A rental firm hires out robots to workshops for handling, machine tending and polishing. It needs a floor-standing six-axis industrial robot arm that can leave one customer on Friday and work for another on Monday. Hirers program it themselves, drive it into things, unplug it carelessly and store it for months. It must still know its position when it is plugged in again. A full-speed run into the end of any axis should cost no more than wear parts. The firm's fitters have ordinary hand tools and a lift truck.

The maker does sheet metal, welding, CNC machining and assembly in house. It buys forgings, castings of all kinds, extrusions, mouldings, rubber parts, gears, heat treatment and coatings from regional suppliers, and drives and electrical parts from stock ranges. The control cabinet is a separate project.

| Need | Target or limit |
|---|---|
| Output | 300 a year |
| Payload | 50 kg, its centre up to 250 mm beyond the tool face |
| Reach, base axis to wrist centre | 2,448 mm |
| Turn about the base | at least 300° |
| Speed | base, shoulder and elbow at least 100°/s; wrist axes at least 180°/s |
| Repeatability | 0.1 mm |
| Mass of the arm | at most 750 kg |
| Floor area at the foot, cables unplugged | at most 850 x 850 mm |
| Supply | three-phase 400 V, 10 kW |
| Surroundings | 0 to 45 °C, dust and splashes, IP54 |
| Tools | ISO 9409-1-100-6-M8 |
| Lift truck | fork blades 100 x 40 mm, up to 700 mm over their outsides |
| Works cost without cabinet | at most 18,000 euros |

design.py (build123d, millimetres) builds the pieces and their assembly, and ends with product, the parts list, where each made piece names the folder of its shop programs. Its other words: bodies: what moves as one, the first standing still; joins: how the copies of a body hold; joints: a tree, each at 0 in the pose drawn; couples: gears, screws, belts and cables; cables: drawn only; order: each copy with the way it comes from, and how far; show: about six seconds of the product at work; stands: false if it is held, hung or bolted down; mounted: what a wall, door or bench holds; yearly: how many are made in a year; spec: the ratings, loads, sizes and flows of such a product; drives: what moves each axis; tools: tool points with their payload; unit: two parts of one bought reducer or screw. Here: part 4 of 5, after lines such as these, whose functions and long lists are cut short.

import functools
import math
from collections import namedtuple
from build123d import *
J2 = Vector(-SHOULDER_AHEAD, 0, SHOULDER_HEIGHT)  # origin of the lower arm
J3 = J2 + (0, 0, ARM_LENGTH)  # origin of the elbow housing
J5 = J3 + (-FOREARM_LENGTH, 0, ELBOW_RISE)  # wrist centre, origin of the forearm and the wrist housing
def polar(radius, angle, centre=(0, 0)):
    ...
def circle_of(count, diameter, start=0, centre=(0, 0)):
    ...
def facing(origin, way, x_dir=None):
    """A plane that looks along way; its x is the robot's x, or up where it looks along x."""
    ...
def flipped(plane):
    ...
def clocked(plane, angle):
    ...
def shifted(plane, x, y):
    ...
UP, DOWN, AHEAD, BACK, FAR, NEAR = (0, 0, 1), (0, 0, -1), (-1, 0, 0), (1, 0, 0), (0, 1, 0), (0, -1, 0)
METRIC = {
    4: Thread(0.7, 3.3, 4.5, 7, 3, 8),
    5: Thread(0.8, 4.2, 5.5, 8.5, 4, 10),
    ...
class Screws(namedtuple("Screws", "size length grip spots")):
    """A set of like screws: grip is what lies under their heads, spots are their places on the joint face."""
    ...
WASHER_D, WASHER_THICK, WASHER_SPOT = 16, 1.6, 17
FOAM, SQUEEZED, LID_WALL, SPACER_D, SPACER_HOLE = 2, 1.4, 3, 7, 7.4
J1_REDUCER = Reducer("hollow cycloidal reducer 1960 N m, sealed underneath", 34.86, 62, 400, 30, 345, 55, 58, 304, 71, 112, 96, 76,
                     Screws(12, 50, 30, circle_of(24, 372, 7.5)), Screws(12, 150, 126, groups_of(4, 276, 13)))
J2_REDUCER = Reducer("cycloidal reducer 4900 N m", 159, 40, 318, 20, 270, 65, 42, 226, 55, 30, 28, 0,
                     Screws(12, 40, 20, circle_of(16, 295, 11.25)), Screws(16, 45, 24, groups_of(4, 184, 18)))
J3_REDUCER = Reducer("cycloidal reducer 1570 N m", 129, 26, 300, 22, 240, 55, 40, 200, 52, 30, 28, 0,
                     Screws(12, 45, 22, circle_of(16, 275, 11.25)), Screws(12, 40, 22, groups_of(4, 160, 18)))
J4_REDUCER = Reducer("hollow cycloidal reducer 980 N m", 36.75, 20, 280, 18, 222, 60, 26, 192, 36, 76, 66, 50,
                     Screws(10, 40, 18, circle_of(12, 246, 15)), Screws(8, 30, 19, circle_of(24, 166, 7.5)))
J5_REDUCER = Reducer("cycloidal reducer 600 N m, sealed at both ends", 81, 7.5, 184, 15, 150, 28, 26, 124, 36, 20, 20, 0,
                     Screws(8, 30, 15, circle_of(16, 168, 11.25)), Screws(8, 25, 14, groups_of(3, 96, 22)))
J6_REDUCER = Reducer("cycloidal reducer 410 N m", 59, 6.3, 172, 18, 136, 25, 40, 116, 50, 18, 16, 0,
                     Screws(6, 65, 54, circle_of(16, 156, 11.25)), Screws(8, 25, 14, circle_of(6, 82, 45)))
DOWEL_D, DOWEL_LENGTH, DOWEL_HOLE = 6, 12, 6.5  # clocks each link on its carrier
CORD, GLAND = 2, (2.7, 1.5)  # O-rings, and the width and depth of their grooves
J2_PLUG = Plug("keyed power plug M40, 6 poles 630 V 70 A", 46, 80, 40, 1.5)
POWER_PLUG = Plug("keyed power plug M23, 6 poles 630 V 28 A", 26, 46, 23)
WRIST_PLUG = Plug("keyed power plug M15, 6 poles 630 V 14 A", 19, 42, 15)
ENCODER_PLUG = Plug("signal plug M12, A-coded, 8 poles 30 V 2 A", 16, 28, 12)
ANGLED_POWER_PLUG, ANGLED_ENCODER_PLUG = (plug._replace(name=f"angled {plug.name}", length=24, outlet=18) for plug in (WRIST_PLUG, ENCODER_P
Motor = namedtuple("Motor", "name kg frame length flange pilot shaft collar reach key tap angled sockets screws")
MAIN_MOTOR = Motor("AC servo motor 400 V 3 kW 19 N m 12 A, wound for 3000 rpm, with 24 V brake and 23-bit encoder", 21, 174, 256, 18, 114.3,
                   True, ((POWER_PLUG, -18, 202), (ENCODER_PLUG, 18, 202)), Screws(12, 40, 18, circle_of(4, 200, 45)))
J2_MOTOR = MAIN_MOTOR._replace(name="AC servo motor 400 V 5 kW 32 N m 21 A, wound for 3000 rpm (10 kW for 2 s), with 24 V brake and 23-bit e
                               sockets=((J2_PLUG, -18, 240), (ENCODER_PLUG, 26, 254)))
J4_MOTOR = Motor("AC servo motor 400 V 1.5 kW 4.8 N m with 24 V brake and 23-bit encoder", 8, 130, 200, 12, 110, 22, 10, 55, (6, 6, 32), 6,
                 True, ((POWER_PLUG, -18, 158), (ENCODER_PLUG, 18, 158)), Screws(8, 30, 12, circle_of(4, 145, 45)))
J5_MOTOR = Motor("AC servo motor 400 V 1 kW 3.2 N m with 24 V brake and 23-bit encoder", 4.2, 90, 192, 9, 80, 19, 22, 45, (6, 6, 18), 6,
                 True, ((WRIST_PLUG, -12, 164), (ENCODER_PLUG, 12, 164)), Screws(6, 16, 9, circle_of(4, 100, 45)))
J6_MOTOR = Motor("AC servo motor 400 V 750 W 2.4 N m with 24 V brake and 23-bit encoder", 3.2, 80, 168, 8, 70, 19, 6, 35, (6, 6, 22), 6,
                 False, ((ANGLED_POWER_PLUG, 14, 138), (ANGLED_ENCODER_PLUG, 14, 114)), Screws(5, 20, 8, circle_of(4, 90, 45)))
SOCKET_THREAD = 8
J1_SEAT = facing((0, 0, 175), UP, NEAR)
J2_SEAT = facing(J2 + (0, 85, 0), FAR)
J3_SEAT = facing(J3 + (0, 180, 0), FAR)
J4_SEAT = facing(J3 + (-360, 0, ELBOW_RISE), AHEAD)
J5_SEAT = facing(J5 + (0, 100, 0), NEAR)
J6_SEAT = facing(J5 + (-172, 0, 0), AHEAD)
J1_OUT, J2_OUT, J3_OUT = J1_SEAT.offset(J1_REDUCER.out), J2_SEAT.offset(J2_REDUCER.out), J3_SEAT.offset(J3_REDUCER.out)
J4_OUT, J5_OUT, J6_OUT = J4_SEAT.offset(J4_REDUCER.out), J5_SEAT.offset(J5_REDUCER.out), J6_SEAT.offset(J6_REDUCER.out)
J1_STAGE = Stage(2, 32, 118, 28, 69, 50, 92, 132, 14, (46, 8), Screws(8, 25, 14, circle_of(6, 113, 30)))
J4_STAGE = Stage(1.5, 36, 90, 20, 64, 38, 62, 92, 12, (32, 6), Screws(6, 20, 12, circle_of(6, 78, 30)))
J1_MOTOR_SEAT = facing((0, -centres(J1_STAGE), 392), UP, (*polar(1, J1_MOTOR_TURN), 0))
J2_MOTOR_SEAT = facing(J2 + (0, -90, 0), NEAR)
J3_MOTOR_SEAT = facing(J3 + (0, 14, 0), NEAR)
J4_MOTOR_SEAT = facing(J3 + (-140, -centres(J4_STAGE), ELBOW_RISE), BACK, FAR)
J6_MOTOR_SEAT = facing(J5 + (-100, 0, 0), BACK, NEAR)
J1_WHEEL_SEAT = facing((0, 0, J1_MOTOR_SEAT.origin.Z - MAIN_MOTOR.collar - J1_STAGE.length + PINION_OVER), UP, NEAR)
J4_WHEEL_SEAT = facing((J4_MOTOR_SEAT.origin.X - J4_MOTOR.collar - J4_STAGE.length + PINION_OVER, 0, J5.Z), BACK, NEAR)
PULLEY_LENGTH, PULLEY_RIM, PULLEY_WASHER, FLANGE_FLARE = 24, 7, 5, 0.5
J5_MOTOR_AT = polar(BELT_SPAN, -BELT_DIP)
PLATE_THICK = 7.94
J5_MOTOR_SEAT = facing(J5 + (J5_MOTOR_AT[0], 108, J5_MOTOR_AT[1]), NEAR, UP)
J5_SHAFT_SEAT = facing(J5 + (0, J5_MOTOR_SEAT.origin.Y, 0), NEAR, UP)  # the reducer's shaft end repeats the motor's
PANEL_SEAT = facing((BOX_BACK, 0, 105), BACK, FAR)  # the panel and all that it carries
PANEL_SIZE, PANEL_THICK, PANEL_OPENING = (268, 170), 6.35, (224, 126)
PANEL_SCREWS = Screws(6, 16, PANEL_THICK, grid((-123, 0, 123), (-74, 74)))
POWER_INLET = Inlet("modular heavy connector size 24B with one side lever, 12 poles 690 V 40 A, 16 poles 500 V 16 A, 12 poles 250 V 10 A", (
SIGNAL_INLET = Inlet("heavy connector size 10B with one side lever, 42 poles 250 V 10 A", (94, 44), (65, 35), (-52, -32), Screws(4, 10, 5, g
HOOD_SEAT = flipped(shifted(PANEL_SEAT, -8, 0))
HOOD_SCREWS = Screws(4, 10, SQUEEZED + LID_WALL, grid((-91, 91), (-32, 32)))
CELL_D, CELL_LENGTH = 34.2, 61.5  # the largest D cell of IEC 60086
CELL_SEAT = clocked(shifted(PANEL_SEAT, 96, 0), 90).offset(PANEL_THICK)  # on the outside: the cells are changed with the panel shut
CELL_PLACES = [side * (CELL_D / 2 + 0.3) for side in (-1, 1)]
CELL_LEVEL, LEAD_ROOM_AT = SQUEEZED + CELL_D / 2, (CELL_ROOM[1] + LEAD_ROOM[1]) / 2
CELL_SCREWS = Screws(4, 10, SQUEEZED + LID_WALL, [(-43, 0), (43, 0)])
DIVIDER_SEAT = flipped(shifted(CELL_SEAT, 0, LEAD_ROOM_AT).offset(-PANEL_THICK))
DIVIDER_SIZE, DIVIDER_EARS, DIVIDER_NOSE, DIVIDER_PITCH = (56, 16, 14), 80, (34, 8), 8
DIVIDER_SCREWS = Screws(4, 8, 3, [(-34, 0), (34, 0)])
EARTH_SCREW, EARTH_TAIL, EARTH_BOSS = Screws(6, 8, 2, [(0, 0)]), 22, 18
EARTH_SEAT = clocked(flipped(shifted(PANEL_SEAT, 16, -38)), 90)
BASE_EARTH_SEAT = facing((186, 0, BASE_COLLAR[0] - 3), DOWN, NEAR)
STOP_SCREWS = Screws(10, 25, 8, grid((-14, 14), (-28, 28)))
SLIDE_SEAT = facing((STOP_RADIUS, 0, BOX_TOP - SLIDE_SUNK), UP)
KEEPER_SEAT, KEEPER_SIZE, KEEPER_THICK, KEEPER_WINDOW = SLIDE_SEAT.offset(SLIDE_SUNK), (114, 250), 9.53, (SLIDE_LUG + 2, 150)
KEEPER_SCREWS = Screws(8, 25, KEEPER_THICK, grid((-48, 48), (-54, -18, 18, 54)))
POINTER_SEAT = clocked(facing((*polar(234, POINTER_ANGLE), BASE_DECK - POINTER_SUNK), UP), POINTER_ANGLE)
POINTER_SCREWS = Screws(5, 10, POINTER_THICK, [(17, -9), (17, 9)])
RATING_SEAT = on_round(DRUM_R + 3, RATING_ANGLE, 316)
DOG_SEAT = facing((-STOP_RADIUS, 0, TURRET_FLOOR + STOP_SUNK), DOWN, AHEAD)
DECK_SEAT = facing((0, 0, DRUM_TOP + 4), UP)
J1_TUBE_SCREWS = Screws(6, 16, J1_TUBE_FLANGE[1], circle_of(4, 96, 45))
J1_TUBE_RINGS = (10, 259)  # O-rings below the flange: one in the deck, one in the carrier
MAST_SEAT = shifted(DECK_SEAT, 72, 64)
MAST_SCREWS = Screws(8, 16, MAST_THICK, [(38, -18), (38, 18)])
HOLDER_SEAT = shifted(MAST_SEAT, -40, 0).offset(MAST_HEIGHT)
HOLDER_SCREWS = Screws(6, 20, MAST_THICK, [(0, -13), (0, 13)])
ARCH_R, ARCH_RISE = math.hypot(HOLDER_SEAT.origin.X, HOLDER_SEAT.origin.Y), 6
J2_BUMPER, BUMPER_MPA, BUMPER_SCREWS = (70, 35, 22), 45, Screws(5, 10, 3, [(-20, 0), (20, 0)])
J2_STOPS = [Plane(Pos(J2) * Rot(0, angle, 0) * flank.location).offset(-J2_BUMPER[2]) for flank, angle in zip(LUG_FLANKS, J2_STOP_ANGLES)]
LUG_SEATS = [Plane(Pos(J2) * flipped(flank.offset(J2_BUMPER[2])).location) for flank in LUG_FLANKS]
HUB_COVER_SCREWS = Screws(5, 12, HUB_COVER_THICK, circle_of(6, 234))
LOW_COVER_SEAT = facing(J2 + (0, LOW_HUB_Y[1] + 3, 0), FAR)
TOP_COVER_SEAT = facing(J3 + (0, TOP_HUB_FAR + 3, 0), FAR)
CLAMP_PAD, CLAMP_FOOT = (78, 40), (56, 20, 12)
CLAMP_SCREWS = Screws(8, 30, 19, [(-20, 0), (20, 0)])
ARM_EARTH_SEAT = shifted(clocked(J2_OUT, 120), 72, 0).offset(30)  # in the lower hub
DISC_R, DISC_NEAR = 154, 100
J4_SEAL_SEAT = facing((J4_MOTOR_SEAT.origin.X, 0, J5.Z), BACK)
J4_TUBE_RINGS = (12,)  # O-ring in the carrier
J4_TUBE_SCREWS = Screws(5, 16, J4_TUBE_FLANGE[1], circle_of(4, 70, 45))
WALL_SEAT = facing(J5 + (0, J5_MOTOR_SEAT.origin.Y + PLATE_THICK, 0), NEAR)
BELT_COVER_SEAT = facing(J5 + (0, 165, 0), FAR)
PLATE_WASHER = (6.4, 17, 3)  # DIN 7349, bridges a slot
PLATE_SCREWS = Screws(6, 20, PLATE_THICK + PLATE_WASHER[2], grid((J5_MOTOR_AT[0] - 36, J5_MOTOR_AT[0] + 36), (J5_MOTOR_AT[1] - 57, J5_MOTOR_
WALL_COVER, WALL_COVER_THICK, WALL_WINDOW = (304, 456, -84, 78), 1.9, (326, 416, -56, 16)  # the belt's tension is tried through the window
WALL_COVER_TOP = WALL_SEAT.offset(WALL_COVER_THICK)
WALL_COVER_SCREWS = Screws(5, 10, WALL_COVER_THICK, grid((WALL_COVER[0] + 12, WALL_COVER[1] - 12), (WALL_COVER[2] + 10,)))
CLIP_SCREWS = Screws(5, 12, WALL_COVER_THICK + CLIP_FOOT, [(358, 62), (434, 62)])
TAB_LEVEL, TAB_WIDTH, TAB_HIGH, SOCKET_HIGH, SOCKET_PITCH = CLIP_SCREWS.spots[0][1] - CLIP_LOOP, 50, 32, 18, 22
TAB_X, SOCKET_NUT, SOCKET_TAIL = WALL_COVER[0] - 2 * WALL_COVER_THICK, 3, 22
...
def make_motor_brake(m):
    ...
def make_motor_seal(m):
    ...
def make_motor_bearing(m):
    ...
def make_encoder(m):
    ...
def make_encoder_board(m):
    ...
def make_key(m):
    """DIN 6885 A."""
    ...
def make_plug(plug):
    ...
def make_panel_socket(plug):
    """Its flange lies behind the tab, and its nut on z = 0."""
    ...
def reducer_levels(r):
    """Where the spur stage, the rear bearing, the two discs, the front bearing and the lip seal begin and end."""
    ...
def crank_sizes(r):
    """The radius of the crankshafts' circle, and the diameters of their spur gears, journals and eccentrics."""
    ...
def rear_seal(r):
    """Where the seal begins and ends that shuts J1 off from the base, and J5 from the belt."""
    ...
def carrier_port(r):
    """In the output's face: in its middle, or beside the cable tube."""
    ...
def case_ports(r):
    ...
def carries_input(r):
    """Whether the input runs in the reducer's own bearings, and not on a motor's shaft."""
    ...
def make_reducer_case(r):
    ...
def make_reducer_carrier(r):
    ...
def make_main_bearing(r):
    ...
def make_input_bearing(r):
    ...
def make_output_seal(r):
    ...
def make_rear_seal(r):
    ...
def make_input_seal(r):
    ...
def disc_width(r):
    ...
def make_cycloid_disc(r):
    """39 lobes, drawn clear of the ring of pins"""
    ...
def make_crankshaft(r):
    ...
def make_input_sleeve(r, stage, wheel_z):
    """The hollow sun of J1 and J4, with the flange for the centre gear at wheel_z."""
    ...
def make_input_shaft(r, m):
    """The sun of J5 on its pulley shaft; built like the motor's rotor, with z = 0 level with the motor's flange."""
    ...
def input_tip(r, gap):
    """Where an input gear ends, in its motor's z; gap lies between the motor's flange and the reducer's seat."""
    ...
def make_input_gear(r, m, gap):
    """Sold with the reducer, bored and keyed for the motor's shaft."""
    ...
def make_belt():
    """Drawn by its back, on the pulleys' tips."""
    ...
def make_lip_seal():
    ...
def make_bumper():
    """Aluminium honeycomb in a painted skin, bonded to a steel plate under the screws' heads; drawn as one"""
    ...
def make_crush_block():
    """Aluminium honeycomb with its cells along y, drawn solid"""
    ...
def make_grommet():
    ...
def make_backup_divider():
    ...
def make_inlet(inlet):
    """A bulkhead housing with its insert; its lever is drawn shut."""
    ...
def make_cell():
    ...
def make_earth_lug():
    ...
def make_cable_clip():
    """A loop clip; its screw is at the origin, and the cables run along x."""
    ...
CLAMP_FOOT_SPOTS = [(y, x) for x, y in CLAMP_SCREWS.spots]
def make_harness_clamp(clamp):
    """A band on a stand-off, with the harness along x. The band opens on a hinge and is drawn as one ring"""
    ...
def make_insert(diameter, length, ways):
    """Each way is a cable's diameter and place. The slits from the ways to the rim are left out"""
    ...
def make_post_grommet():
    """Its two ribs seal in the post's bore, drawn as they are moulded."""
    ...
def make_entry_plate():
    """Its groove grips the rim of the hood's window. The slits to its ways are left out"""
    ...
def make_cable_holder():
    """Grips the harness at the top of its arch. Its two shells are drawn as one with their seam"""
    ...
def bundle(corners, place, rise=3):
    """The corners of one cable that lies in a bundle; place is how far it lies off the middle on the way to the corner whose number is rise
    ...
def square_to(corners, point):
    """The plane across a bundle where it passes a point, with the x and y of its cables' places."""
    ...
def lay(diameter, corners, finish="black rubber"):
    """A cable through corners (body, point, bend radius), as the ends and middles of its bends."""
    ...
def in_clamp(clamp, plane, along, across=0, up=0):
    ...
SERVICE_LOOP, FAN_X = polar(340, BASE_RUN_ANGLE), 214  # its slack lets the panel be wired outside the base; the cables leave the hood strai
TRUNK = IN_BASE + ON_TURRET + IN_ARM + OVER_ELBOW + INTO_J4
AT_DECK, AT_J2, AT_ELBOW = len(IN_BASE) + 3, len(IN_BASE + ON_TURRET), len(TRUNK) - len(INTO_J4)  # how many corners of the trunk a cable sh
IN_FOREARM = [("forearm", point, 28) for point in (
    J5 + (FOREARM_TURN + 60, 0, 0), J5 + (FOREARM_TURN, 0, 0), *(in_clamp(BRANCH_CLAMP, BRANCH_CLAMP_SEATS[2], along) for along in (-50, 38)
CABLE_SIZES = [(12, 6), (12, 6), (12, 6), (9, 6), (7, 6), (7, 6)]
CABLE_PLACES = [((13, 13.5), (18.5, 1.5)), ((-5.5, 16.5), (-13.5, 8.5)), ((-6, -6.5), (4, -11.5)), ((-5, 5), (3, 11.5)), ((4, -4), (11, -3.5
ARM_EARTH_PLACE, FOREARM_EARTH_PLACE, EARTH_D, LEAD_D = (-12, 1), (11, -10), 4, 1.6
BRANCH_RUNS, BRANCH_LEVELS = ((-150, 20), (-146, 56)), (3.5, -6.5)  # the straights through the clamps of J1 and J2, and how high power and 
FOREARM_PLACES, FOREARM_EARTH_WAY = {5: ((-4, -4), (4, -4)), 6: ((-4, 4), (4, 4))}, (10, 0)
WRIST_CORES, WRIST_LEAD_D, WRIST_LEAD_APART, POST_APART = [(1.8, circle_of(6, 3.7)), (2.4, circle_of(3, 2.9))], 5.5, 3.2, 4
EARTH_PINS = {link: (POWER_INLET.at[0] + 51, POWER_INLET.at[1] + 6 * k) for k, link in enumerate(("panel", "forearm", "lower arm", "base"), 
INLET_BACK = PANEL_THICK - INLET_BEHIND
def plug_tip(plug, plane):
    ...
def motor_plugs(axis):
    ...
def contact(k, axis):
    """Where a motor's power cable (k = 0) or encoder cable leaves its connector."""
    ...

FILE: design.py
ENTRIES = [(d, contact(k, axis)) for axis, sizes in enumerate(CABLE_SIZES, 1) for k, d in enumerate(sizes)] + [(EARTH_D, pin) for link, pin in EARTH_PINS.items() if link != "panel"]


def from_panel(spot):
    start = PANEL_SEAT.from_local_coords((*spot, INLET_BACK))
    return [("base", start, 0), ("base", (FAN_X, start.Y, start.Z), 40)]


def branch(axis, k, trunk):
    """The corners from the trunk to a motor's plug; J6's end at the wall cover's sockets."""
    tip, side = plug_tip(*motor_plugs(axis)[k]), 2 * k - 1
    if axis <= 2:
        (start, end), up = BRANCH_RUNS[axis - 1], BRANCH_LEVELS[k]
        before, after = (in_clamp(BRANCH_CLAMP, BRANCH_CLAMP_SEATS[axis - 1], along, 0, up) for along in (start + up, end - up))
        way = [(tip.X, tip.Y, after.Z)] if axis == 1 else [(after.X + 12 * k, after.Y - 12 * k, tip.Z), (tip.X, -150, tip.Z)]
        return trunk[:AT_DECK] + [("turret", point, 48) for point in (before, after, *way, tip)]
    if axis == 3:
        lane, over = DISC_NEAR - 14 - 12 * k, J3.Z + MAIN_MOTOR.frame / 2 + 12
        return trunk[:AT_ELBOW] + [("elbow", point, 40) for point in ((J3.X - 108, lane, J3.Z + 132), (J3.X - 40, lane, over), (tip.X, lane, over), (tip.X, lane, tip.Z), tip)]
    if axis == 4:
        return trunk[:AT_ELBOW + 1] + [("elbow", (J3.X - 96, tip.Y, tip.Z), 40), ("elbow", tip, 0)]
    run = bundle(IN_FOREARM, FOREARM_PLACES[axis][k])[:-1]
    if axis == 5:
        return trunk + run + [("forearm", point, 26) for point in ((tip.X, run[-1][1].Y, run[-1][1].Z), tip + (0, 24, 0), tip)]
    tail = COUPLINGS[k][1].from_local_coords((0, 0, -SOCKET_TAIL))
    in_clips = lambda x: (J5.X + x, tail.Y, J5.Z + TAB_LEVEL + 4 * side)
    return trunk + run + [("forearm", point, 24) for point in ((J5.X + 486, 86, J5.Z + TAB_LEVEL + 10 + 4 * side), in_clips(456), in_clips(346), tail + (8, 0, 0), tail)]


def wrist_lead(k):
    """From the wall cover's socket up the post, through the tray's clamp, in a slack coil round the J5 axis, and through the wrist's clamp to the J6 motor."""
    (plug, socket), tip, side = COUPLINGS[k], plug_tip(*motor_plugs(6)[k]), 2 * k - 1
    start, post = plug_tip(plug, socket.offset(SOCKET_NUT)), J5 + (GUIDE_END[0], 0, GUIDE_END[1] + POST_APART * side)
    in_tray = [in_clamp(TRAY_CLAMP, TRAY_CLAMP_SEAT, along, 0, WRIST_LEAD_APART * side) for along in (16, -16)]
    before, after, further = (in_clamp(WRIST_CLAMP, WRIST_CLAMP_SEAT, along, -WRIST_LEAD_APART * side) for along in (-18, 34, -28))
    tray, dropped = in_tray[0].Y, after.Y - 2 * COIL_DROP  # its first half turn drops past the motor's plugs
    level = lambda n: after.Y - n * COIL_DROP if n < 2 else dropped + (tray - dropped) * (n - 2) / (COIL_QUARTERS - 3)
    coil = [("wrist" if n < COIL_QUARTERS / 2 else "forearm", J5 + (x, level(n), z), COIL_R) for n in range(1, COIL_QUARTERS) for x, z in [polar(COIL_R * math.sqrt(2), WRIST_CLAMP_ANGLE + 45 + 90 * n)]]
    in_forearm = [start, start - (12, 0, 0), (post.X + 44, start.Y, post.Z), (post.X, start.Y, post.Z), (post.X, tray, post.Z), *in_tray]
    in_wrist = [before, (tip.X, before.Y, before.Z), tip] if k == 0 else [further, tip]
    return [("forearm", point, 22) for point in in_forearm] + coil[::-1] + [("wrist", after, COIL_R)] + [("wrist", point, 24) for point in in_wrist]


def earth_wires():
    """Base, lower arm and forearm have no motor bolted to bare metal: each has a wire of its own from the power connector."""
    to_lug = lambda body, plane, *spots: [(body, plane.from_local_coords(spot), 14) for spot in (*spots, (-EARTH_TAIL - 16, 0, 2), (-EARTH_TAIL, 0, 2))]
    arm, forearm, pin = bundle(TRUNK, ARM_EARTH_PLACE), bundle(TRUNK, FOREARM_EARTH_PLACE), from_panel(EARTH_PINS["base"])[0][1]
    run = bundle(IN_FOREARM, FOREARM_EARTH_WAY)[:-1]
    return [lay(EARTH_D, corners, "green plastic") for corners in (
        [("base", pin, 0), ("base", (FAN_X + 30, pin.Y, pin.Z), 20), *to_lug("base", BASE_EARTH_SEAT, (-EARTH_TAIL - 16, -30, 2))],
        from_panel(EARTH_PINS["lower arm"]) + arm[:AT_J2] + [("lower arm", arm[AT_J2 - 1][1] - (0, 90, 0), 14)] + to_lug("lower arm", ARM_EARTH_SEAT, (-EARTH_TAIL - 16, 0, 80)),
        from_panel(EARTH_PINS["forearm"]) + forearm + run[:-1] + [("forearm", run[-1][1], 14)] + to_lug("forearm", FOREARM_EARTH_SEAT, (-EARTH_TAIL - 40, 0, 16)))]


def harness():
    """Power with brake, then encoder, for each motor; the cores of the two J6 leads; and the earth wires."""
    cables = []
    for axis in MOTORS:
        for k in (0, 1):
            trunk = bundle(TRUNK, CABLE_PLACES[axis - 1][k])
            cables.append(lay(CABLE_SIZES[axis - 1][k], from_panel(contact(k, axis)) + branch(axis, k, trunk), "light grey rubber" if axis >= 5 else "black rubber"))
    cables += [lay(d, bundle(wrist_lead(k), (0, *place), 1), "light grey rubber") for k, (d, places) in enumerate(WRIST_CORES) for place in places]
    return cables + earth_wires()


def base_wiring():
    """Both leads of each cell to the divider, a twin lead from there to each encoder cable, the panel's earth wire, and J1's grease line."""
    run = lambda plane, radius, *spots: [("base", plane.from_local_coords(spot), radius) for spot in spots]
    wires = []
    for x in CELL_PLACES:
        for across, colour in ((0.6, "black"), (0.85, "red")):
            wires.append(lay(LEAD_D, run(CELL_SEAT, 6, (across * x, CELL_LENGTH / 2, CELL_LEVEL), (across * x, LEAD_ROOM_AT, CELL_LEVEL), (across * x, LEAD_ROOM_AT, 2)), f"{colour} plastic"))
    for axis in MOTORS:
        (u, v), depth = contact(1, axis), 3 * axis - 48
        spot, end = on_panel(DIVIDER_SEAT, ((3.5 - axis) * DIVIDER_PITCH, 0)), (u, v + 7)
        wires.append(lay(2.4, run(PANEL_SEAT, 9, (*spot, -DIVIDER_SIZE[2]), (*spot, depth), (*end, depth), (*end, INLET_BACK)), "red plastic"))
    (u, v), pin = on_panel(EARTH_SEAT, (-EARTH_TAIL, 0)), EARTH_PINS["panel"]
    wires.append(lay(EARTH_D, run(PANEL_SEAT, 13, (u, v, -2.2), (u, v + 12, -2.2), (u, v + 12, -28), (*pin, -28), (*pin, INLET_BACK)), "green plastic"))
    (case, wall), first = (plane.from_local_coords((0, 0, 4)) for plane in LINE_FITTINGS), LINE_FITTINGS[0].from_local_coords((0, 0, FITTING_LENGTH + 14))
    return wires + [lay(LINE_D, [("base", point, 26) for point in (case, first, (wall.X, first.Y - 8, wall.Z), wall)], "white plastic")]

# ================================================================ assembly
J1_ROTOR = clocked(facing(J1_MOTOR_SEAT.origin, UP, FAR), 180 / J1_STAGE.pinion)
J4_ROTOR = clocked(J4_MOTOR_SEAT, 180 / J4_STAGE.pinion)
J1_PINION_SEAT, J4_PINION_SEAT = J1_ROTOR.offset(-MAIN_MOTOR.collar - J1_STAGE.length), J4_ROTOR.offset(-J4_MOTOR.collar - J4_STAGE.length)
J1_SLEEVE_END, J4_SLEEVE_END = (J1_WHEEL_SEAT.origin - J1_SEAT.origin).Z, (J4_SEAT.origin - J4_WHEEL_SEAT.origin).X
J2_GAP, J3_GAP, J6_GAP = ((motor.origin - case.origin).length for motor, case in ((J2_MOTOR_SEAT, J2_SEAT), (J3_MOTOR_SEAT, J3_SEAT), (J6_MOTOR_SEAT, J6_SEAT)))
PULLEY_SEATS = [flipped(shaft.offset(-J5_MOTOR.collar)) for shaft in (J5_MOTOR_SEAT, J5_SHAFT_SEAT)]
HUB_COVERS = [LOW_COVER_SEAT, TOP_COVER_SEAT]
LINE_FITTINGS = [Plane(J1_SEAT.location * J1_INLET[0].location), flipped(BASE_PORTS[0][0].offset(-BASE_PORTS[0][1]))]
REDUCERS = {1: (J1_SEAT, J1_REDUCER), 2: (J2_SEAT, J2_REDUCER), 3: (J3_SEAT, J3_REDUCER), 4: (J4_SEAT, J4_REDUCER), 5: (J5_SEAT, J5_REDUCER), 6: (J6_SEAT, J6_REDUCER)}
MOTORS = {1: (J1_MOTOR_SEAT, MAIN_MOTOR), 2: (J2_MOTOR_SEAT, J2_MOTOR), 3: (J3_MOTOR_SEAT, MAIN_MOTOR), 4: (J4_MOTOR_SEAT, J4_MOTOR), 5: (J5_MOTOR_SEAT, J5_MOTOR), 6: (J6_MOTOR_SEAT, J6_MOTOR)}
ROTORS = {axis: plane for axis, (plane, _) in MOTORS.items()} | {1: J1_ROTOR, 4: J4_ROTOR}
LINKS = ["base", "turret", "lower arm", "elbow", "forearm", "wrist", "flange"]
CASE_ON = {1: "base", 2: "turret", 3: "elbow", 4: "elbow", 5: "forearm", 6: "wrist"}
CARRIER_ON = {1: "turret", 2: "lower arm", 3: "lower arm", 4: "forearm", 5: "wrist", 6: "flange"}
MOTOR_ON = CASE_ON | {1: "turret"}


def end_screw(size, length, grip):
    return Screws(size, length, grip, [(0, 0)])


# Each set of screws: the joint faces, looking toward the heads; the screws; the body that carries them; their kind.
# All go in with thread locker; those that carry a link or a gear are class 12.9, or 10.9 where they bear on aluminium or go into it
SOCKET, BUTTON, WASHERED, JACK = make_screw, make_button_screw, make_washer_screw, make_jack_screw


class Fastening(namedtuple("Fastening", "plane screws body kind", defaults=[SOCKET])):
    @property
    def planes(self):
        return self.plane if isinstance(self.plane, list) else [self.plane]


FASTENINGS = {
    **{f"J{axis} case screw": Fastening(WRIST_SEAT if axis == 6 else plane, r.case_screws, CASE_ON[axis]) for axis, (plane, r) in REDUCERS.items()},
    **{f"J{axis} carrier screw": Fastening(flipped(J1_OUT) if axis == 1 else plane.offset(r.out), r.out_screws, CARRIER_ON[axis], WASHERED if axis in (4, 5) else SOCKET) for axis, (plane, r) in REDUCERS.items()},
    **{f"J{axis} motor screw": Fastening(plane, m.screws, MOTOR_ON[axis]) for axis, (plane, m) in MOTORS.items()},
    "J1 gear screw": Fastening(J1_WHEEL_SEAT, J1_STAGE.screws, "J1 input"),
    "J4 gear screw": Fastening(J4_WHEEL_SEAT, J4_STAGE.screws, "J4 input"),
    "J1 end screw": Fastening(flipped(J1_PINION_SEAT), end_screw(8, 30, J1_STAGE.washer[1]), "J1 rotor"),
    "J2 end screw": Fastening(flipped(J2_MOTOR_SEAT.offset(input_tip(J2_REDUCER, J2_GAP))), end_screw(8, 65, 0), "J2 rotor"),
    "J3 end screw": Fastening(flipped(J3_MOTOR_SEAT.offset(input_tip(J3_REDUCER, J3_GAP))), end_screw(8, 65, 0), "J3 rotor"),
    "J4 end screw": Fastening(flipped(J4_PINION_SEAT), end_screw(6, 40, J4_STAGE.washer[1]), "J4 rotor"),
    "J5 end screw": Fastening(PULLEY_SEATS[0].offset(PULLEY_LENGTH), end_screw(6, 20, PULLEY_WASHER), "J5 rotor", BUTTON),
    "J5 input screw": Fastening(PULLEY_SEATS[1].offset(PULLEY_LENGTH), end_screw(6, 20, PULLEY_WASHER), "J5 input", BUTTON),
    "J6 end screw": Fastening(flipped(J6_MOTOR_SEAT.offset(input_tip(J6_REDUCER, J6_GAP))), end_screw(6, 35, 0), "J6 rotor"),
    "J1 tube screw": Fastening(DECK_SEAT, J1_TUBE_SCREWS, "turret"),
    "J4 tube screw": Fastening(J4_OUT, J4_TUBE_SCREWS, "forearm"),
    "Panel screw": Fastening(PANEL_SEAT, PANEL_SCREWS, "base"),
    "Power connector screw": Fastening(PANEL_SEAT.offset(PANEL_THICK), POWER_INLET.screws, "base"),
    "Signal connector screw": Fastening(PANEL_SEAT.offset(PANEL_THICK), SIGNAL_INLET.screws, "base"),
    "Cell box screw": Fastening(CELL_SEAT, CELL_SCREWS, "base"),
    "Divider screw": Fastening(DIVIDER_SEAT, DIVIDER_SCREWS, "base"),
    "Earth screw": Fastening(EARTH_SEAT, EARTH_SCREW, "base"),
    "Arm earth screw": Fastening(ARM_EARTH_SEAT, EARTH_SCREW, "lower arm"),
    "Base earth screw": Fastening(BASE_EARTH_SEAT, EARTH_SCREW, "base"),
    "Forearm earth screw": Fastening(FOREARM_EARTH_SEAT, EARTH_SCREW, "forearm"),
    "Hood screw": Fastening(HOOD_SEAT, HOOD_SCREWS, "base"),
    "Stop screw": Fastening(KEEPER_SEAT, KEEPER_SCREWS, "base"),
    "Dog screw": Fastening(DOG_SEAT, STOP_SCREWS, "turret"),
    "Bumper screw": Fastening(J2_STOPS, BUMPER_SCREWS, "turret", BUTTON),
    "Lug bumper screw": Fastening(LUG_SEATS, BUMPER_SCREWS, "lower arm", BUTTON),
    "Pointer screw": Fastening(POINTER_SEAT, POINTER_SCREWS, "base", BUTTON),
    "Mast screw": Fastening(MAST_SEAT, MAST_SCREWS, "turret"),
    "Holder screw": Fastening(flipped(HOLDER_SEAT), HOLDER_SCREWS, "turret"),
    "Arm clamp screw": Fastening([facing(plane.origin, NEAR) for plane in ARM_CLAMP_SEATS], CLAMP_SCREWS, "lower arm", BUTTON),
    "Lower cover screw": Fastening(LOW_COVER_SEAT, HUB_COVER_SCREWS, "lower arm", BUTTON),
    "Upper cover screw": Fastening(TOP_COVER_SEAT, HUB_COVER_SCREWS, "lower arm", BUTTON),
    "Motor plate screw": Fastening(WALL_SEAT, PLATE_SCREWS, "forearm"),
    "Belt cover screw": Fastening(BELT_COVER_SEAT, BELT_COVER_SCREWS, "forearm", BUTTON),
    "Clip screw": Fastening(WALL_SEAT, CLIP_SCREWS, "forearm", BUTTON),
    "Wall cover screw": Fastening(WALL_SEAT, WALL_COVER_SCREWS, "forearm", BUTTON),
    "Tension block screw": Fastening(TENSION_SEAT, TENSION_SCREWS, "forearm"),
    "Jack screw": Fastening(JACK_SEAT, JACK_SCREWS, "forearm", JACK),
    "Post screw": Fastening(flipped(WALL_SEAT), POST_SCREWS._replace(spots=mirrored(POST_SPOTS)), "forearm"),
    "Guide screw": Fastening(GUIDE_SEAT, GUIDE_SCREWS, "forearm", BUTTON),
    "Lid screw": Fastening(GUIDE_SEAT.offset(GUIDE_DEPTH), LID_SCREWS, "forearm", BUTTON),
    "Side plate screw": Fastening(SIDE_SEAT, SIDE_SCREWS, "wrist", BUTTON),
    "Cap screw": Fastening(CAP_SEAT, CAP_SCREWS, "wrist"),
    "Blanking screw": Fastening(*WRIST_PORT, "wrist"),
}


def at(plane, shape, z=0):
    return plane.offset(z).location * shape


def screws(name):
    fastening = FASTENINGS[name]
    spec = fastening.screws
    return [at(shifted(plane, x, y), fastening.kind(spec.size, spec.length), spec.grip) for plane in fastening.planes for x, y in spec.spots]


def on_reducer(axis, make):
    plane, r = REDUCERS[axis]
    return at(plane, make(r))


def reducer_bearings(axis, make):
    plane, r = REDUCERS[axis]
    return [at(plane, make(r), reducer_levels(r)[k][0]) for k in (1, 3)]


def discs(axis):
    plane, r = REDUCERS[axis]
    return [at(plane, make_cycloid_disc(r), reducer_levels(r)[2][0] + k * (disc_width(r) + 1)) for k in (0, 1)]


def crankshafts(axis):
    plane, r = REDUCERS[axis]
    return [at(shifted(plane, x, y), make_crankshaft(r)) for x, y in circle_of(3, 2 * crank_sizes(r)[0])]


def on_motor(axis, make):
    plane, m = MOTORS[axis]
    return at(ROTORS[axis] if make is make_motor_rotor else plane, make(m))


def motor_bearings(axis):
    plane, m = MOTORS[axis]
    return [at(plane, make_motor_bearing(m), motor_levels(m)[k][0]) for k in (0, 3)]


def key_on(plane, m):
    return plane.location * at(key_slot(m), make_key(m))


def o_ring_under(plane, unit):
    return at(plane, make_o_ring(ring_on(unit)), (-1 if isinstance(unit, Motor) else 1) * GLAND[1] / 2)


def plugs(size):
    return [at(plane, make_plug(size)) for _, _, plane in PLUGS[size]]


def clamps(name):
    clamp, _, seats = CLAMPS[name]
    return [at(plane, make_harness_clamp(clamp)) for _, plane in seats]


def inserts(name):
    diameter, length, ways, seats = INSERTS[name]
    return [at(plane, make_insert(diameter, length, ways)) for _, plane in seats]


def trunk_ways(first_axis, *earth_places):
    return [way for sizes, places in list(zip(CABLE_SIZES, CABLE_PLACES))[first_axis - 1:] for way in zip(sizes, places)] + [(EARTH_D, place) for place in (FOREARM_EARTH_PLACE, *earth_places)]


def insert_of(name, ways, corners=None, numbers=(1,)):
    """The insert of some copies of a clamp: it lies as the bundle with these corners does, or else as the clamp."""
    clamp, _, seats = CLAMPS[name]
    across = lambda plane: square_to(corners, in_clamp(clamp, plane, 0)) if corners else Plane(in_clamp(clamp, plane, 0), x_dir=plane.y_dir, z_dir=plane.x_dir)
    return clamp.bore, clamp.wide, ways, [(f"{name}-{k}", across(seats[k - 1][1])) for k in numbers]


# Each plug: the axis of its motor, or 0 at the wall cover; its body; its plane
SOCKETS = [(plug, axis, MOTOR_ON[axis], plane) for axis in MOTORS for plug, plane in motor_plugs(axis)] + [(plug, 0, "forearm", plane.offset(SOCKET_NUT)) for plug, plane in COUPLINGS]
PLUGS = {size: [rest for plug, *rest in SOCKETS if plug == size] for size, *_ in SOCKETS}
CLAMPS = {  # each with its grams, and the body and seat of each copy
    "Base harness clamp": (BASE_CLAMP, 120, [("base", BASE_CLAMP_SEAT)]),
    "Turret harness clamp": (TURRET_CLAMP, 45, [("turret", DECK_CLAMP_SEAT), ("turret", TAB_CLAMP_SEAT)]),
    "Arm harness clamp": (ARM_CLAMP, 170, [("lower arm", plane) for plane in ARM_CLAMP_SEATS]),
    "Elbow harness clamp": (ELBOW_CLAMP, 85, [("elbow", ELBOW_CLAMP_SEAT)]),
    "Branch clamp": (BRANCH_CLAMP, 55, list(zip(("turret", "turret", "forearm"), BRANCH_CLAMP_SEATS))),
    "Wrist cable clamp": (WRIST_CLAMP, 14, [("wrist", WRIST_CLAMP_SEAT)]),
    "Tray cable clamp": (TRAY_CLAMP, 8, [("forearm", TRAY_CLAMP_SEAT)])}
INSERTS = {  # each with its diameter, length and ways, and the holder and plane of each copy
    "Base clamp insert": insert_of("Base harness clamp", trunk_ways(1, ARM_EARTH_PLACE), TRUNK),
    "Holder insert": (BASE_CLAMP.bore, BASE_CLAMP.wide, trunk_ways(1, ARM_EARTH_PLACE), [("Cable holder-1", square_to(TRUNK, HOLDER_SEAT.origin + (0, 0, ARCH_RISE + ARCH_R)))]),
    "Turret clamp insert": insert_of("Turret harness clamp", trunk_ways(3, ARM_EARTH_PLACE), TRUNK, (1, 2)),
    "Arm clamp insert": insert_of("Arm harness clamp", trunk_ways(3), TRUNK, (1, 2)),
    "Elbow clamp insert": insert_of("Elbow harness clamp", trunk_ways(3), TRUNK),
    "Branch clamp insert": insert_of("Branch clamp", [(d, (0, up)) for d, up in zip(CABLE_SIZES[0], BRANCH_LEVELS)], None, (1, 2)),
    "Forearm clamp insert": insert_of("Branch clamp", [*(way for axis, places in FOREARM_PLACES.items() for way in zip(CABLE_SIZES[axis - 1], places)), (EARTH_D, FOREARM_EARTH_WAY)], IN_FOREARM, (3,)),
    "Wrist clamp insert": insert_of("Wrist cable clamp", [(WRIST_LEAD_D, (side * WRIST_LEAD_APART, 0)) for side in (-1, 1)]),
    "Tray clamp insert": insert_of("Tray cable clamp", [(WRIST_LEAD_D, (0, side * WRIST_LEAD_APART)) for side in (-1, 1)])}
POST_WAYS = [(WRIST_LEAD_D, (0, side * POST_APART)) for side in (-1, 1)]
PORTS = [(body, plane) for body, places in (("base", BASE_PORTS), ("turret", TURRET_PORTS), ("elbow", ELBOW_PORTS)) for plane, _ in places]
PORTS += [(body, Plane(seat_plane.location * plane.location)) for body, seat_plane, (plane, _) in (
    ("wrist", J6_SEAT, ADAPTER_PORT), *(("forearm", J5_SEAT, port) for port in J5_PORTS), *((CARRIER_ON[axis], REDUCERS[axis][0], carrier_port(REDUCERS[axis][1])) for axis in (2, 3, 4, 6)))]


if __name__ == "__main__":
    assembly = Compound(children=[
        make_base(),  # Base-1
        at(PANEL_SEAT, make_connector_panel()),  # Connector panel-1
        at(PANEL_SEAT, make_inlet(POWER_INLET), PANEL_THICK),  # Power connector-1
        at(PANEL_SEAT, make_inlet(SIGNAL_INLET), PANEL_THICK),  # Signal connector-1
        *[CELL_SEAT.location * Pos(x, 0, CELL_LEVEL) * Rot(90, 0, 0) * make_cell() for x in CELL_PLACES],  # Backup cell
        at(CELL_SEAT, make_cell_gasket()),  # Cell gasket-1
        at(CELL_SEAT, make_cell_box(), SQUEEZED),  # Cell box-1
        at(HOOD_SEAT, make_hood_gasket()),  # Hood gasket-1
        at(HOOD_SEAT, make_terminal_hood(), SQUEEZED),  # Terminal hood-1
        at(HOOD_SEAT, make_entry_plate(), SQUEEZED),  # Cable entry plate-1
        at(DIVIDER_SEAT, make_backup_divider()),  # Backup divider-1
        *[at(plane, make_earth_lug()) for plane in (EARTH_SEAT, ARM_EARTH_SEAT, BASE_EARTH_SEAT, FOREARM_EARTH_SEAT)],  # Earth lug
        at(DOG_SEAT, make_stop_block()),  # Stop block-1
        at(SLIDE_SEAT, make_stop_slide()),  # Stop slide-1
        *[at(clocked(SLIDE_SEAT, angle), make_crush_block()) for angle in (0, 180)],  # Crush block
        at(KEEPER_SEAT, make_stop_keeper()),  # Stop keeper-1
        *[at(plane, make_bumper()) for plane in J2_STOPS + LUG_SEATS],  # Bumper
        *[at(plane, make_fitting()) for plane in LINE_FITTINGS],  # Grease fitting
        at(POINTER_SEAT, make_zero_pointer()),  # Zero pointer-1
        *screws("Panel screw"),  # Panel screw
        *screws("Power connector screw"),  # Power connector screw
        *screws("Signal connector screw"),  # Signal connector screw
        *screws("Cell box screw"),  # Cell box screw
        *screws("Divider screw"),  # Divider screw
        *screws("Earth screw"),  # Earth screw
        *screws("Base earth screw"),  # Base earth screw
        *screws("Hood screw"),  # Hood screw
        *screws("Stop screw"),  # Stop screw
        *screws("Dog screw"),  # Dog screw
        *screws("Bumper screw"),  # Bumper screw
        *screws("Pointer screw"),  # Pointer screw
        on_reducer(1, make_reducer_case),  # J1 reducer case-1
        on_reducer(1, make_reducer_carrier),  # J1 reducer carrier-1
        *reducer_bearings(1, make_main_bearing),  # J1 main bearing
        *discs(1),  # J1 cycloid disc
        *crankshafts(1),  # J1 crankshaft
        on_reducer(1, make_output_seal),  # J1 output seal-1
        on_reducer(1, make_rear_seal),  # J1 rear seal-1
        *reducer_bearings(1, make_input_bearing),  # J1 input bearing
        o_ring_under(*REDUCERS[1]),  # J1 seat ring-1
        *screws("J1 case screw"),  # J1 case screw
        *screws("J1 carrier screw"),  # J1 carrier screw
        at(J1_SEAT, make_input_sleeve(J1_REDUCER, J1_STAGE, J1_SLEEVE_END)),  # J1 input sleeve-1
        at(J1_WHEEL_SEAT, make_j1_centre_gear()),  # J1 centre gear-1
        at(J1_OUT, make_o_ring(J1_CARRIER_RING), -GLAND[1] / 2),  # J1 carrier ring-1
        make_turret(),  # Turret-1
        at(RATING_SEAT, make_rating_plate()),  # Rating plate-1
        at(TURRET_VENT[0], make_vent()),  # Grease vent-1
        at(DECK_SEAT, make_j1_cable_tube()),  # J1 cable tube-1
        *[at(DECK_SEAT, make_o_ring(ring_on_tube(J1_REDUCER)), -depth) for depth in J1_TUBE_RINGS],  # J1 tube ring
        on_motor(1, make_motor_case),  # J1 motor case-1
        on_motor(1, make_motor_stator),  # J1 stator-1
        on_motor(1, make_motor_rotor),  # J1 rotor-1
        on_motor(1, make_motor_brake),  # J1 brake-1
        on_motor(1, make_encoder),  # J1 encoder-1
        on_motor(1, make_encoder_board),  # J1 encoder board-1
        *motor_bearings(1),  # J1 motor bearing
        on_motor(1, make_motor_seal),  # J1 motor seal-1
        key_on(ROTORS[1], MOTORS[1][1]),  # J1 key-1
        o_ring_under(*MOTORS[1]),  # J1 motor ring-1
        *screws("J1 motor screw"),  # J1 motor screw
        *screws("J1 end screw"),  # J1 end screw
        at(J1_PINION_SEAT, make_j1_pinion()),  # J1 pinion-1
        at(flipped(J1_PINION_SEAT), make_j1_end_washer()),  # J1 end washer-1
        at(MAST_SEAT, make_harness_mast()),  # Harness mast-1
        at(HOLDER_SEAT, make_cable_holder()),  # Cable holder-1
        *screws("J1 gear screw"),  # J1 gear screw
        *screws("J1 tube screw"),  # J1 tube screw
        *screws("Mast screw"),  # Mast screw
        *screws("Holder screw"),  # Holder screw
        on_reducer(2, make_reducer_case),  # J2 reducer case-1
        on_reducer(2, make_reducer_carrier),  # J2 reducer carrier-1
        *reducer_bearings(2, make_main_bearing),  # J2 main bearing
        *discs(2),  # J2 cycloid disc
        *crankshafts(2),  # J2 crankshaft
        on_reducer(2, make_output_seal),  # J2 output seal-1
        o_ring_under(*REDUCERS[2]),  # J2 seat ring-1
        *screws("J2 case screw"),  # J2 case screw
        *screws("J2 carrier screw"),  # J2 carrier screw
        on_motor(2, make_motor_case),  # J2 motor case-1
        on_motor(2, make_motor_stator),  # J2 stator-1
        on_motor(2, make_motor_rotor),  # J2 rotor-1
        on_motor(2, make_motor_brake),  # J2 brake-1
        on_motor(2, make_encoder),  # J2 encoder-1
        on_motor(2, make_encoder_board),  # J2 encoder board-1
        *motor_bearings(2),  # J2 motor bearing
        on_motor(2, make_motor_seal),  # J2 motor seal-1
        key_on(ROTORS[2], MOTORS[2][1]),  # J2 key-1
        o_ring_under(*MOTORS[2]),  # J2 motor ring-1
        *screws("J2 motor screw"),  # J2 motor screw
        *screws("J2 end screw"),  # J2 end screw
        at(J2_MOTOR_SEAT, make_input_gear(J2_REDUCER, J2_MOTOR, J2_GAP)),  # J2 input gear-1
        Pos(J2) * make_lower_arm(),  # Lower arm-1
        *[at(clocked(plane, angle), make_hub_cover()) for plane in HUB_COVERS for angle in (0, 180)],  # Hub cover
        *[at(plane, make_grommet()) for plane in HUB_COVERS],  # Grommet
        *screws("Lower cover screw"),  # Lower cover screw
        *screws("Upper cover screw"),  # Upper cover screw
        *screws("Arm clamp screw"),  # Arm clamp screw
        *screws("Arm earth screw"),  # Arm earth screw
        *screws("Lug bumper screw"),  # Lug bumper screw
        on_reducer(3, make_reducer_case),  # J3 reducer case-1
        on_reducer(3, make_reducer_carrier),  # J3 reducer carrier-1
        *reducer_bearings(3, make_main_bearing),  # J3 main bearing
        *discs(3),  # J3 cycloid disc
        *crankshafts(3),  # J3 crankshaft
        on_reducer(3, make_output_seal),  # J3 output seal-1
        o_ring_under(*REDUCERS[3]),  # J3 seat ring-1
        *screws("J3 case screw"),  # J3 case screw
        *screws("J3 carrier screw"),  # J3 carrier screw
        on_motor(3, make_motor_case),  # J3 motor case-1
        on_motor(3, make_motor_stator),  # J3 stator-1
        on_motor(3, make_motor_rotor),  # J3 rotor-1
        on_motor(3, make_motor_brake),  # J3 brake-1
        on_motor(3, make_encoder),  # J3 encoder-1
        on_motor(3, make_encoder_board),  # J3 encoder board-1
        *motor_bearings(3),  # J3 motor bearing
        on_motor(3, make_motor_seal),  # J3 motor seal-1
        key_on(ROTORS[3], MOTORS[3][1]),  # J3 key-1
        o_ring_under(*MOTORS[3]),  # J3 motor ring-1
        *screws("J3 motor screw"),  # J3 motor screw
        *screws("J3 end screw"),  # J3 end screw
        at(J3_MOTOR_SEAT, make_input_gear(J3_REDUCER, MAIN_MOTOR, J3_GAP)),  # J3 input gear-1
        Pos(J3) * make_elbow_housing(),  # Elbow housing-1
        on_reducer(4, make_reducer_case),  # J4 reducer case-1
        on_reducer(4, make_reducer_carrier),  # J4 reducer carrier-1
        *reducer_bearings(4, make_main_bearing),  # J4 main bearing
        *discs(4),  # J4 cycloid disc
        *crankshafts(4),  # J4 crankshaft
        on_reducer(4, make_output_seal),  # J4 output seal-1
        *reducer_bearings(4, make_input_bearing),  # J4 input bearing
        o_ring_under(*REDUCERS[4]),  # J4 seat ring-1
        *screws("J4 case screw"),  # J4 case screw
        *screws("J4 carrier screw"),  # J4 carrier screw
        at(facing(J4_SEAT.origin, AHEAD, NEAR), make_input_sleeve(J4_REDUCER, J4_STAGE, J4_SLEEVE_END)),  # J4 input sleeve-1
        at(J4_WHEEL_SEAT, make_j4_centre_gear()),  # J4 centre gear-1

        at(J4_OUT, make_j4_cable_tube()),  # J4 cable tube-1
        *[at(J4_OUT, make_o_ring(ring_on_tube(J4_REDUCER)), -depth) for depth in J4_TUBE_RINGS],  # J4 tube ring
        at(J4_SEAL_SEAT, make_lip_seal()),  # J4 tube seal-1
        on_motor(4, make_motor_case),  # J4 motor case-1
        on_motor(4, make_motor_stator),  # J4 stator-1
        on_motor(4, make_motor_rotor),  # J4 rotor-1
        on_motor(4, make_motor_brake),  # J4 brake-1
        on_motor(4, make_encoder),  # J4 encoder-1
        on_motor(4, make_encoder_board),  # J4 encoder board-1
        *motor_bearings(4),  # J4 motor bearing
        on_motor(4, make_motor_seal),  # J4 motor seal-1
        key_on(ROTORS[4], MOTORS[4][1]),  # J4 key-1
        o_ring_under(*MOTORS[4]),  # J4 motor ring-1
        *screws("J4 motor screw"),  # J4 motor screw
        *screws("J4 end screw"),  # J4 end screw
        at(J4_PINION_SEAT, make_j4_pinion()),  # J4 pinion-1
        at(flipped(J4_PINION_SEAT), make_j4_end_washer()),  # J4 end washer-1
        *screws("J4 gear screw"),  # J4 gear screw
        *screws("J4 tube screw"),  # J4 tube screw
        Pos(J5) * make_forearm(),  # Forearm-1
        on_reducer(5, make_reducer_case),  # J5 reducer case-1
        on_reducer(5, make_reducer_carrier),  # J5 reducer carrier-1
        *reducer_bearings(5, make_main_bearing),  # J5 main bearing
        *discs(5),  # J5 cycloid disc
        *crankshafts(5),  # J5 crankshaft
        on_reducer(5, make_output_seal),  # J5 output seal-1
        on_reducer(5, make_rear_seal),  # J5 rear seal-1
        on_reducer(5, make_input_seal),  # J5 input seal-1
        *reducer_bearings(5, make_input_bearing),  # J5 input bearing
        *screws("J5 case screw"),  # J5 case screw
        *screws("J5 carrier screw"),  # J5 carrier screw
        at(J5_SHAFT_SEAT, make_input_shaft(J5_REDUCER, J5_MOTOR)),  # J5 input shaft-1
        on_motor(5, make_motor_case),  # J5 motor case-1
        on_motor(5, make_motor_stator),  # J5 stator-1
        on_motor(5, make_motor_rotor),  # J5 rotor-1
        on_motor(5, make_motor_brake),  # J5 brake-1
        on_motor(5, make_encoder),  # J5 encoder-1
        on_motor(5, make_encoder_board),  # J5 encoder board-1
        *motor_bearings(5),  # J5 motor bearing
        on_motor(5, make_motor_seal),  # J5 motor seal-1
        key_on(ROTORS[5], MOTORS[5][1]),  # J5 key-1
        *screws("J5 motor screw"),  # J5 motor screw
        *screws("J5 end screw"),  # J5 end screw
        key_on(J5_SHAFT_SEAT, J5_MOTOR),  # J5 key-2
        at(shifted(WALL_SEAT, *J5_MOTOR_AT), make_motor_plate()),  # Motor plate-1
        *[at(shifted(WALL_SEAT, x, y), solid_ring(*PLATE_WASHER[:2], 0, PLATE_WASHER[2]), PLATE_THICK) for x, y in PLATE_SCREWS.spots],  # Motor plate washer
        at(PULLEY_SEATS[0], make_pulley()),  # Pulley-1
        at(PULLEY_SEATS[0], make_pulley_washer(), PULLEY_LENGTH),  # Pulley washer-1
        at(PULLEY_SEATS[1], make_input_pulley()),  # Input pulley-1
        at(PULLEY_SEATS[1], make_input_pulley_washer(), PULLEY_LENGTH),  # Input pulley washer-1
        at(facing(J5_SHAFT_SEAT.origin, NEAR), make_belt(), 1 - J5_MOTOR.collar - PULLEY_LENGTH),  # Belt-1
        at(BELT_COVER_SEAT, make_belt_cover()),  # Belt cover-1
        at(WALL_SEAT, make_wall_cover()),  # Wall cover-1
        at(TENSION_SEAT, make_tension_block(), WALL_COVER_THICK),  # Tension block-1
        *[at(shifted(JACK_SEAT, x, y), make_nut(JACK_SCREWS.size, *JACK_NUT), (JACK_SEAT.origin - TENSION_SEAT.origin).X + TENSION_BLOCK[0] / 2) for x, y in JACK_SCREWS.spots],  # Jack nut
        at(COUPLINGS[0][1], make_panel_socket(WRIST_PLUG)),  # J6 power socket-1
        at(COUPLINGS[1][1], make_panel_socket(ENCODER_PLUG)),  # J6 encoder socket-1
        at(COUPLINGS[0][1], make_nut(WRIST_PLUG.thread, WRIST_PLUG.thread + 3, SOCKET_NUT)),  # J6 power socket nut-1
        at(COUPLINGS[1][1], make_nut(ENCODER_PLUG.thread, ENCODER_PLUG.thread + 3, SOCKET_NUT)),  # J6 encoder socket nut-1
        *[at(shifted(WALL_COVER_TOP, x, y), make_cable_clip()) for x, y in CLIP_SCREWS.spots],  # Cable clip
        at(shifted(WALL_SEAT, *GUIDE_END), make_guide_post()),  # Guide post-1
        at(GUIDE_SEAT, make_cable_guide()),  # Cable guide-1
        at(GUIDE_SEAT, make_guide_liner()),  # Guide liner-1
        at(GUIDE_SEAT, make_o_ring(LINER_RING), -LINER_RING_AT),  # Liner ring-1
        at(shifted(GUIDE_SEAT, *GUIDE_END), make_post_grommet(), -POST_GROMMET_SUNK),  # Post grommet-1
        at(GUIDE_SEAT, make_guide_lid(), GUIDE_DEPTH),  # Guide lid-1
        *screws("J5 input screw"),  # J5 input screw
        *screws("Motor plate screw"),  # Motor plate screw
        *screws("Belt cover screw"),  # Belt cover screw
        *screws("Clip screw"),  # Clip screw
        *screws("Wall cover screw"),  # Wall cover screw
        *screws("Tension block screw"),  # Tension block screw
        *screws("Jack screw"),  # Jack screw
        *screws("Post screw"),  # Post screw
        *screws("Guide screw"),  # Guide screw
        *screws("Lid screw"),  # Lid screw
        *screws("Forearm earth screw"),  # Forearm earth screw
        Pos(J5) * make_wrist_housing(),  # Wrist housing-1
        at(SIDE_SEAT, make_wrist_side_plate()),  # Wrist side plate-1
        at(CAP_SEAT, make_cap_gasket()),  # Cap gasket-1
        at(CAP_SEAT, make_motor_cap(), SQUEEZED),  # Motor cap-1
        at(J6_SEAT, make_j6_adapter()),  # J6 adapter-1
        on_reducer(6, make_reducer_case),  # J6 reducer case-1
        on_reducer(6, make_reducer_carrier),  # J6 reducer carrier-1
        *reducer_bearings(6, make_main_bearing),  # J6 main bearing
        *discs(6),  # J6 cycloid disc
        *crankshafts(6),  # J6 crankshaft
        on_reducer(6, make_output_seal),  # J6 output seal-1
        o_ring_under(*REDUCERS[6]),  # J6 seat ring-1
        *screws("J6 case screw"),  # J6 case screw
        *screws("J6 carrier screw"),  # J6 carrier screw
        on_motor(6, make_motor_case),  # J6 motor case-1
        on_motor(6, make_motor_stator),  # J6 stator-1
        on_motor(6, make_motor_rotor),  # J6 rotor-1
        on_motor(6, make_motor_brake),  # J6 brake-1
        on_motor(6, make_encoder),  # J6 encoder-1
        on_motor(6, make_encoder_board),  # J6 encoder board-1
        *motor_bearings(6),  # J6 motor bearing
        on_motor(6, make_motor_seal),  # J6 motor seal-1
        key_on(ROTORS[6], MOTORS[6][1]),  # J6 key-1
        o_ring_under(*MOTORS[6]),  # J6 motor ring-1
        *screws("J6 motor screw"),  # J6 motor screw
        *screws("J6 end screw"),  # J6 end screw
        at(J6_MOTOR_SEAT, make_input_gear(J6_REDUCER, J6_MOTOR, J6_GAP)),  # J6 input gear-1
        at(J6_OUT, make_tool_flange()),  # Tool flange-1
        *screws("Side plate screw"),  # Side plate screw
        *screws("Cap screw"),  # Cap screw
        *screws("Blanking screw"),  # Blanking screw
        *[at(shifted(plane, *dowel_spot(r)), make_dowel(), r.out - DOWEL_HOLE) for plane, r in REDUCERS.values()],  # Dowel
        *plugs(J2_PLUG),  # J2 power plug
        *plugs(POWER_PLUG),  # Power plug
        *plugs(WRIST_PLUG),  # Wrist power plug
        *plugs(ENCODER_PLUG),  # Encoder plug
        *plugs(ANGLED_POWER_PLUG),  # Angled power plug
        *plugs(ANGLED_ENCODER_PLUG),  # Angled encoder plug
        *clamps("Base harness clamp"),  # Base harness clamp
        *clamps("Turret harness clamp"),  # Turret harness clamp
        *clamps("Arm harness clamp"),  # Arm harness clamp
        *clamps("Elbow harness clamp"),  # Elbow harness clamp
        *clamps("Branch clamp"),  # Branch clamp
        *clamps("Wrist cable clamp"),  # Wrist cable clamp
        *clamps("Tray cable clamp"),  # Tray cable clamp
        *inserts("Base clamp insert"),  # Base clamp insert
        *inserts("Holder insert"),  # Holder insert
        *inserts("Turret clamp insert"),  # Turret clamp insert
        *inserts("Arm clamp insert"),  # Arm clamp insert
        *inserts("Elbow clamp insert"),  # Elbow clamp insert
        *inserts("Branch clamp insert"),  # Branch clamp insert
        *inserts("Forearm clamp insert"),  # Forearm clamp insert
        *inserts("Wrist clamp insert"),  # Wrist clamp insert
        *inserts("Tray clamp insert"),  # Tray clamp insert
        *[at(plane, make_port_plug()) for _, plane in PORTS],  # Grease plug
    ])


# ================================================================ product
WHITE, BLACK, STEEL, BLACKENED = "#ecebe8 paint", "#1b1b1c paint", "steel", "blackened steel"


def made(name, material, finish):
    return {name: {"folder": name.lower().replace(" ", "_"), "material": material, "finish": finish}}


def bought(name, finish, grams, threads=(), material="steel"):
    return {"bought": name, "finish": finish, "material": material, "grams": round(grams, 1), **({"threads": list(threads)} if threads else {})}


def thread(male, size, pitch, plane, spot, z0, z1):
    return {"male": male, "d": size, "pitch": pitch, "from": list(plane.from_local_coords((*spot, z0))), "to": list(plane.from_local_coords((*spot, z1)))}


def tapped(plane, spec):
    return [thread(False, spec.size, METRIC[spec.size].pitch, plane, spot, 0, -spec.tapped) for spot in spec.spots]


def port_threads(places):
    return [thread(False, PORT, PORT_PITCH, plane, (0, 0), 0, -PORT_TAPPED) for plane, _ in places]


def copies(name, count=1, first=1):
    return [f"{name}-{k}" for k in range(first, first + count)]


def screw_copies(name):
    return copies(name, len(FASTENINGS[name].planes) * len(FASTENINGS[name].screws.spots))


def screw_piece(name):
    (size, length, *_), kind, finish = FASTENINGS[name].screws, FASTENINGS[name].kind, WHITE if name in PAINTED_OVER else BLACKENED
    if kind is WASHERED:
        return bought(f"socket screw M{size}x{length}, class 10.9, with captive hardened washer", finish, 8 + 0.33 * length, [thread(True, size, METRIC[size].pitch, Plane.XY, (0, 0), 0, WASHER_THICK - length)])
    return {"bought": f"{'ISO7380' if kind is BUTTON else 'ISO4017' if kind is JACK else 'ISO4762'} M{size}x{length}", "finish": finish}


def clamp_piece(name):
    (bore_d, high, _, _, stud), grams, _ = CLAMPS[name]
    kind = f"harness clamp {bore_d} mm with a slit rubber insert, {high} mm high"
    if stud:
        return bought(f"{kind} on an M{stud.size} stand-off", "zinc steel", grams, [thread(True, stud.size, METRIC[stud.size].pitch, Plane.XY, (0, 0), 0, -stud.length)])
    size = CLAMP_SCREWS.size
    return bought(f"{kind} on a stand-off with a tapped foot", "zinc steel", grams, [thread(False, size, METRIC[size].pitch, Plane.XY, spot, 0, CLAMP_FOOT[2]) for spot in CLAMP_FOOT_SPOTS])


def reducer_pieces(axis):
    """Each part with its share of the catalogue mass."""
    r = REDUCERS[axis][1]
    name, grams, face = f"{r.name}, {r.ratio}:1", r.kg * 1000, Plane.XY.offset(r.out)
    holes_in_face = (tapped(face, r.out_screws) if axis > 1 else []) + (tapped(face, J4_TUBE_SCREWS) if axis == 4 else []) + port_threads([] if case_ports(r) else [carrier_port(r)])
    pieces = {
        "reducer case": bought(name, {1: BLACK, 2: WHITE, 3: BLACK, 4: WHITE, 5: "#55565a paint", 6: "#8c8c8e steel"}[axis], 0.27 * grams, port_threads(case_ports(r))),
        "reducer carrier": bought(name, BLACK if axis == 1 else STEEL, 0.42 * grams, holes_in_face),
        "main bearing": bought(name, STEEL, 0.02 * grams), "cycloid disc": bought(name, STEEL, 0.08 * grams), "crankshaft": bought(name, STEEL, 0.024 * grams),
        "output seal": bought(name, "black rubber", 0.002 * grams, material="rubber FKM")}
    if rear_seal(r):
        pieces["rear seal"] = pieces["output seal"]
    if carries_input(r):
        pieces["input bearing"] = bought(name, STEEL, 0.003 * grams)
    if axis in (1, 4):
        face = Plane.XY.offset(J1_SLEEVE_END) if axis == 1 else flipped(Plane.XY.offset(J4_SLEEVE_END))
        pieces["input sleeve"] = bought(name, STEEL, 0.06 * grams, tapped(face, (J1_STAGE if axis == 1 else J4_STAGE).screws))
    elif axis == 5:
        pieces["input seal"] = bought(name, "black rubber", 2, material="rubber FKM")
        pieces["input shaft"] = bought(name, STEEL, 0.025 * grams, tapped(flipped(Plane.XY.offset(-J5_MOTOR.reach)), end_tap(J5_MOTOR)))
    else:
        pieces["input gear"] = bought(name, STEEL, 0.022 * grams)
    return {f"J{axis} {part}": piece for part, piece in pieces.items()}


def motor_pieces(axis):
    m = MOTORS[axis][1]
    name, grams = f"{m.name} (J{axis})", m.kg * 1000
    pieces = {
        "motor case": bought(name, BLACK, 0.25 * grams, [thread(True, plug.thread, plug.pitch, plane, (0, 0), 0, SOCKET_THREAD) for plug, plane in sockets(m)], "aluminium"),
        "stator": bought(name, "copper", 0.38 * grams),
        "rotor": bought(name, STEEL, 0.22 * grams, tapped(flipped(Plane.XY.offset(-m.reach)), end_tap(m))),
        "brake": bought(name, BLACKENED, 0.1 * grams), "motor bearing": bought(name, STEEL, 0.004 * ((0.42 * m.frame) ** 2 - journal(m) ** 2) * 0.09 * m.frame),
        "encoder": bought(name, "aluminium", 0.012 * grams, material="aluminium"), "encoder board": bought(name, "green plastic", 0.001 * grams, material="FR4"),
        "motor seal": bought(name, "black rubber", 0.15 * journal(m), material="rubber FKM"),
        "key": bought("parallel key DIN 6885 A {}x{}x{}".format(*m.key), STEEL, math.prod(m.key) * 0.0075)}
    return {f"J{axis} {part}": piece for part, piece in pieces.items()}


def o_ring(bore_d):
    return {"bought": f"ORING {bore_d}x{CORD}", "material": "rubber NBR"}


SEALED = (1, 2, 3, 4, 6)  # joints whose motor looks into the grease
PLUG_KINDS = (("J2 power plug", J2_PLUG, 330), ("Power plug", POWER_PLUG, 90), ("Wrist power plug", WRIST_PLUG, 40), ("Encoder plug", ENCODER_PLUG, 22),
              ("Angled power plug", ANGLED_POWER_PLUG, 46), ("Angled encoder plug", ANGLED_ENCODER_PLUG, 26))
SOCKET_KINDS = (("J6 power socket", WRIST_PLUG), ("J6 encoder socket", ENCODER_PLUG))
PAINTED_OVER = ("J2 case screw", "J4 case screw", "J4 carrier screw", "Motor plate screw", "Clip screw", "Lid screw", "Side plate screw", "Dog screw", "Cap screw",
                "Arm clamp screw", "Bumper screw", "Lug bumper screw", "Wall cover screw", "Tension block screw", "Jack screw")
PIECES = {
    **made("Base", "cast iron", BLACK), **made("Turret", "ductile iron", WHITE), **made("Lower arm", "ductile iron", WHITE),
    **made("Elbow housing", "aluminium A356", WHITE), **made("Forearm", "aluminium A356", WHITE), **made("Wrist housing", "aluminium A356", WHITE),
    **made("J1 pinion", "case-hardening steel 16MnCr5", STEEL), **made("J1 centre gear", "case-hardening steel 16MnCr5", STEEL),
    **made("J4 pinion", "case-hardening steel 16MnCr5", STEEL), **made("J4 centre gear", "case-hardening steel 16MnCr5", STEEL),
    **made("J1 cable tube", "steel C45", BLACKENED), **made("J4 cable tube", "steel C45", WHITE),
    **made("J1 end washer", "steel C45", BLACKENED), **made("J4 end washer", "steel C45", BLACKENED),
    **made("Pulley", "aluminium 7075-T6", "aluminium"), **made("Pulley washer", "aluminium 7075-T6", "aluminium"), **made("Motor plate", "mild steel S235", WHITE),
    **made("Input pulley", "aluminium 7075-T6", "aluminium"), **made("Input pulley washer", "aluminium 7075-T6", "aluminium"), **made("Tension block", "steel C45", WHITE),
    **made("Wall cover", "aluminium 5052-H32", WHITE), **made("Rating plate", "aluminium 5052-H32", "aluminium"),
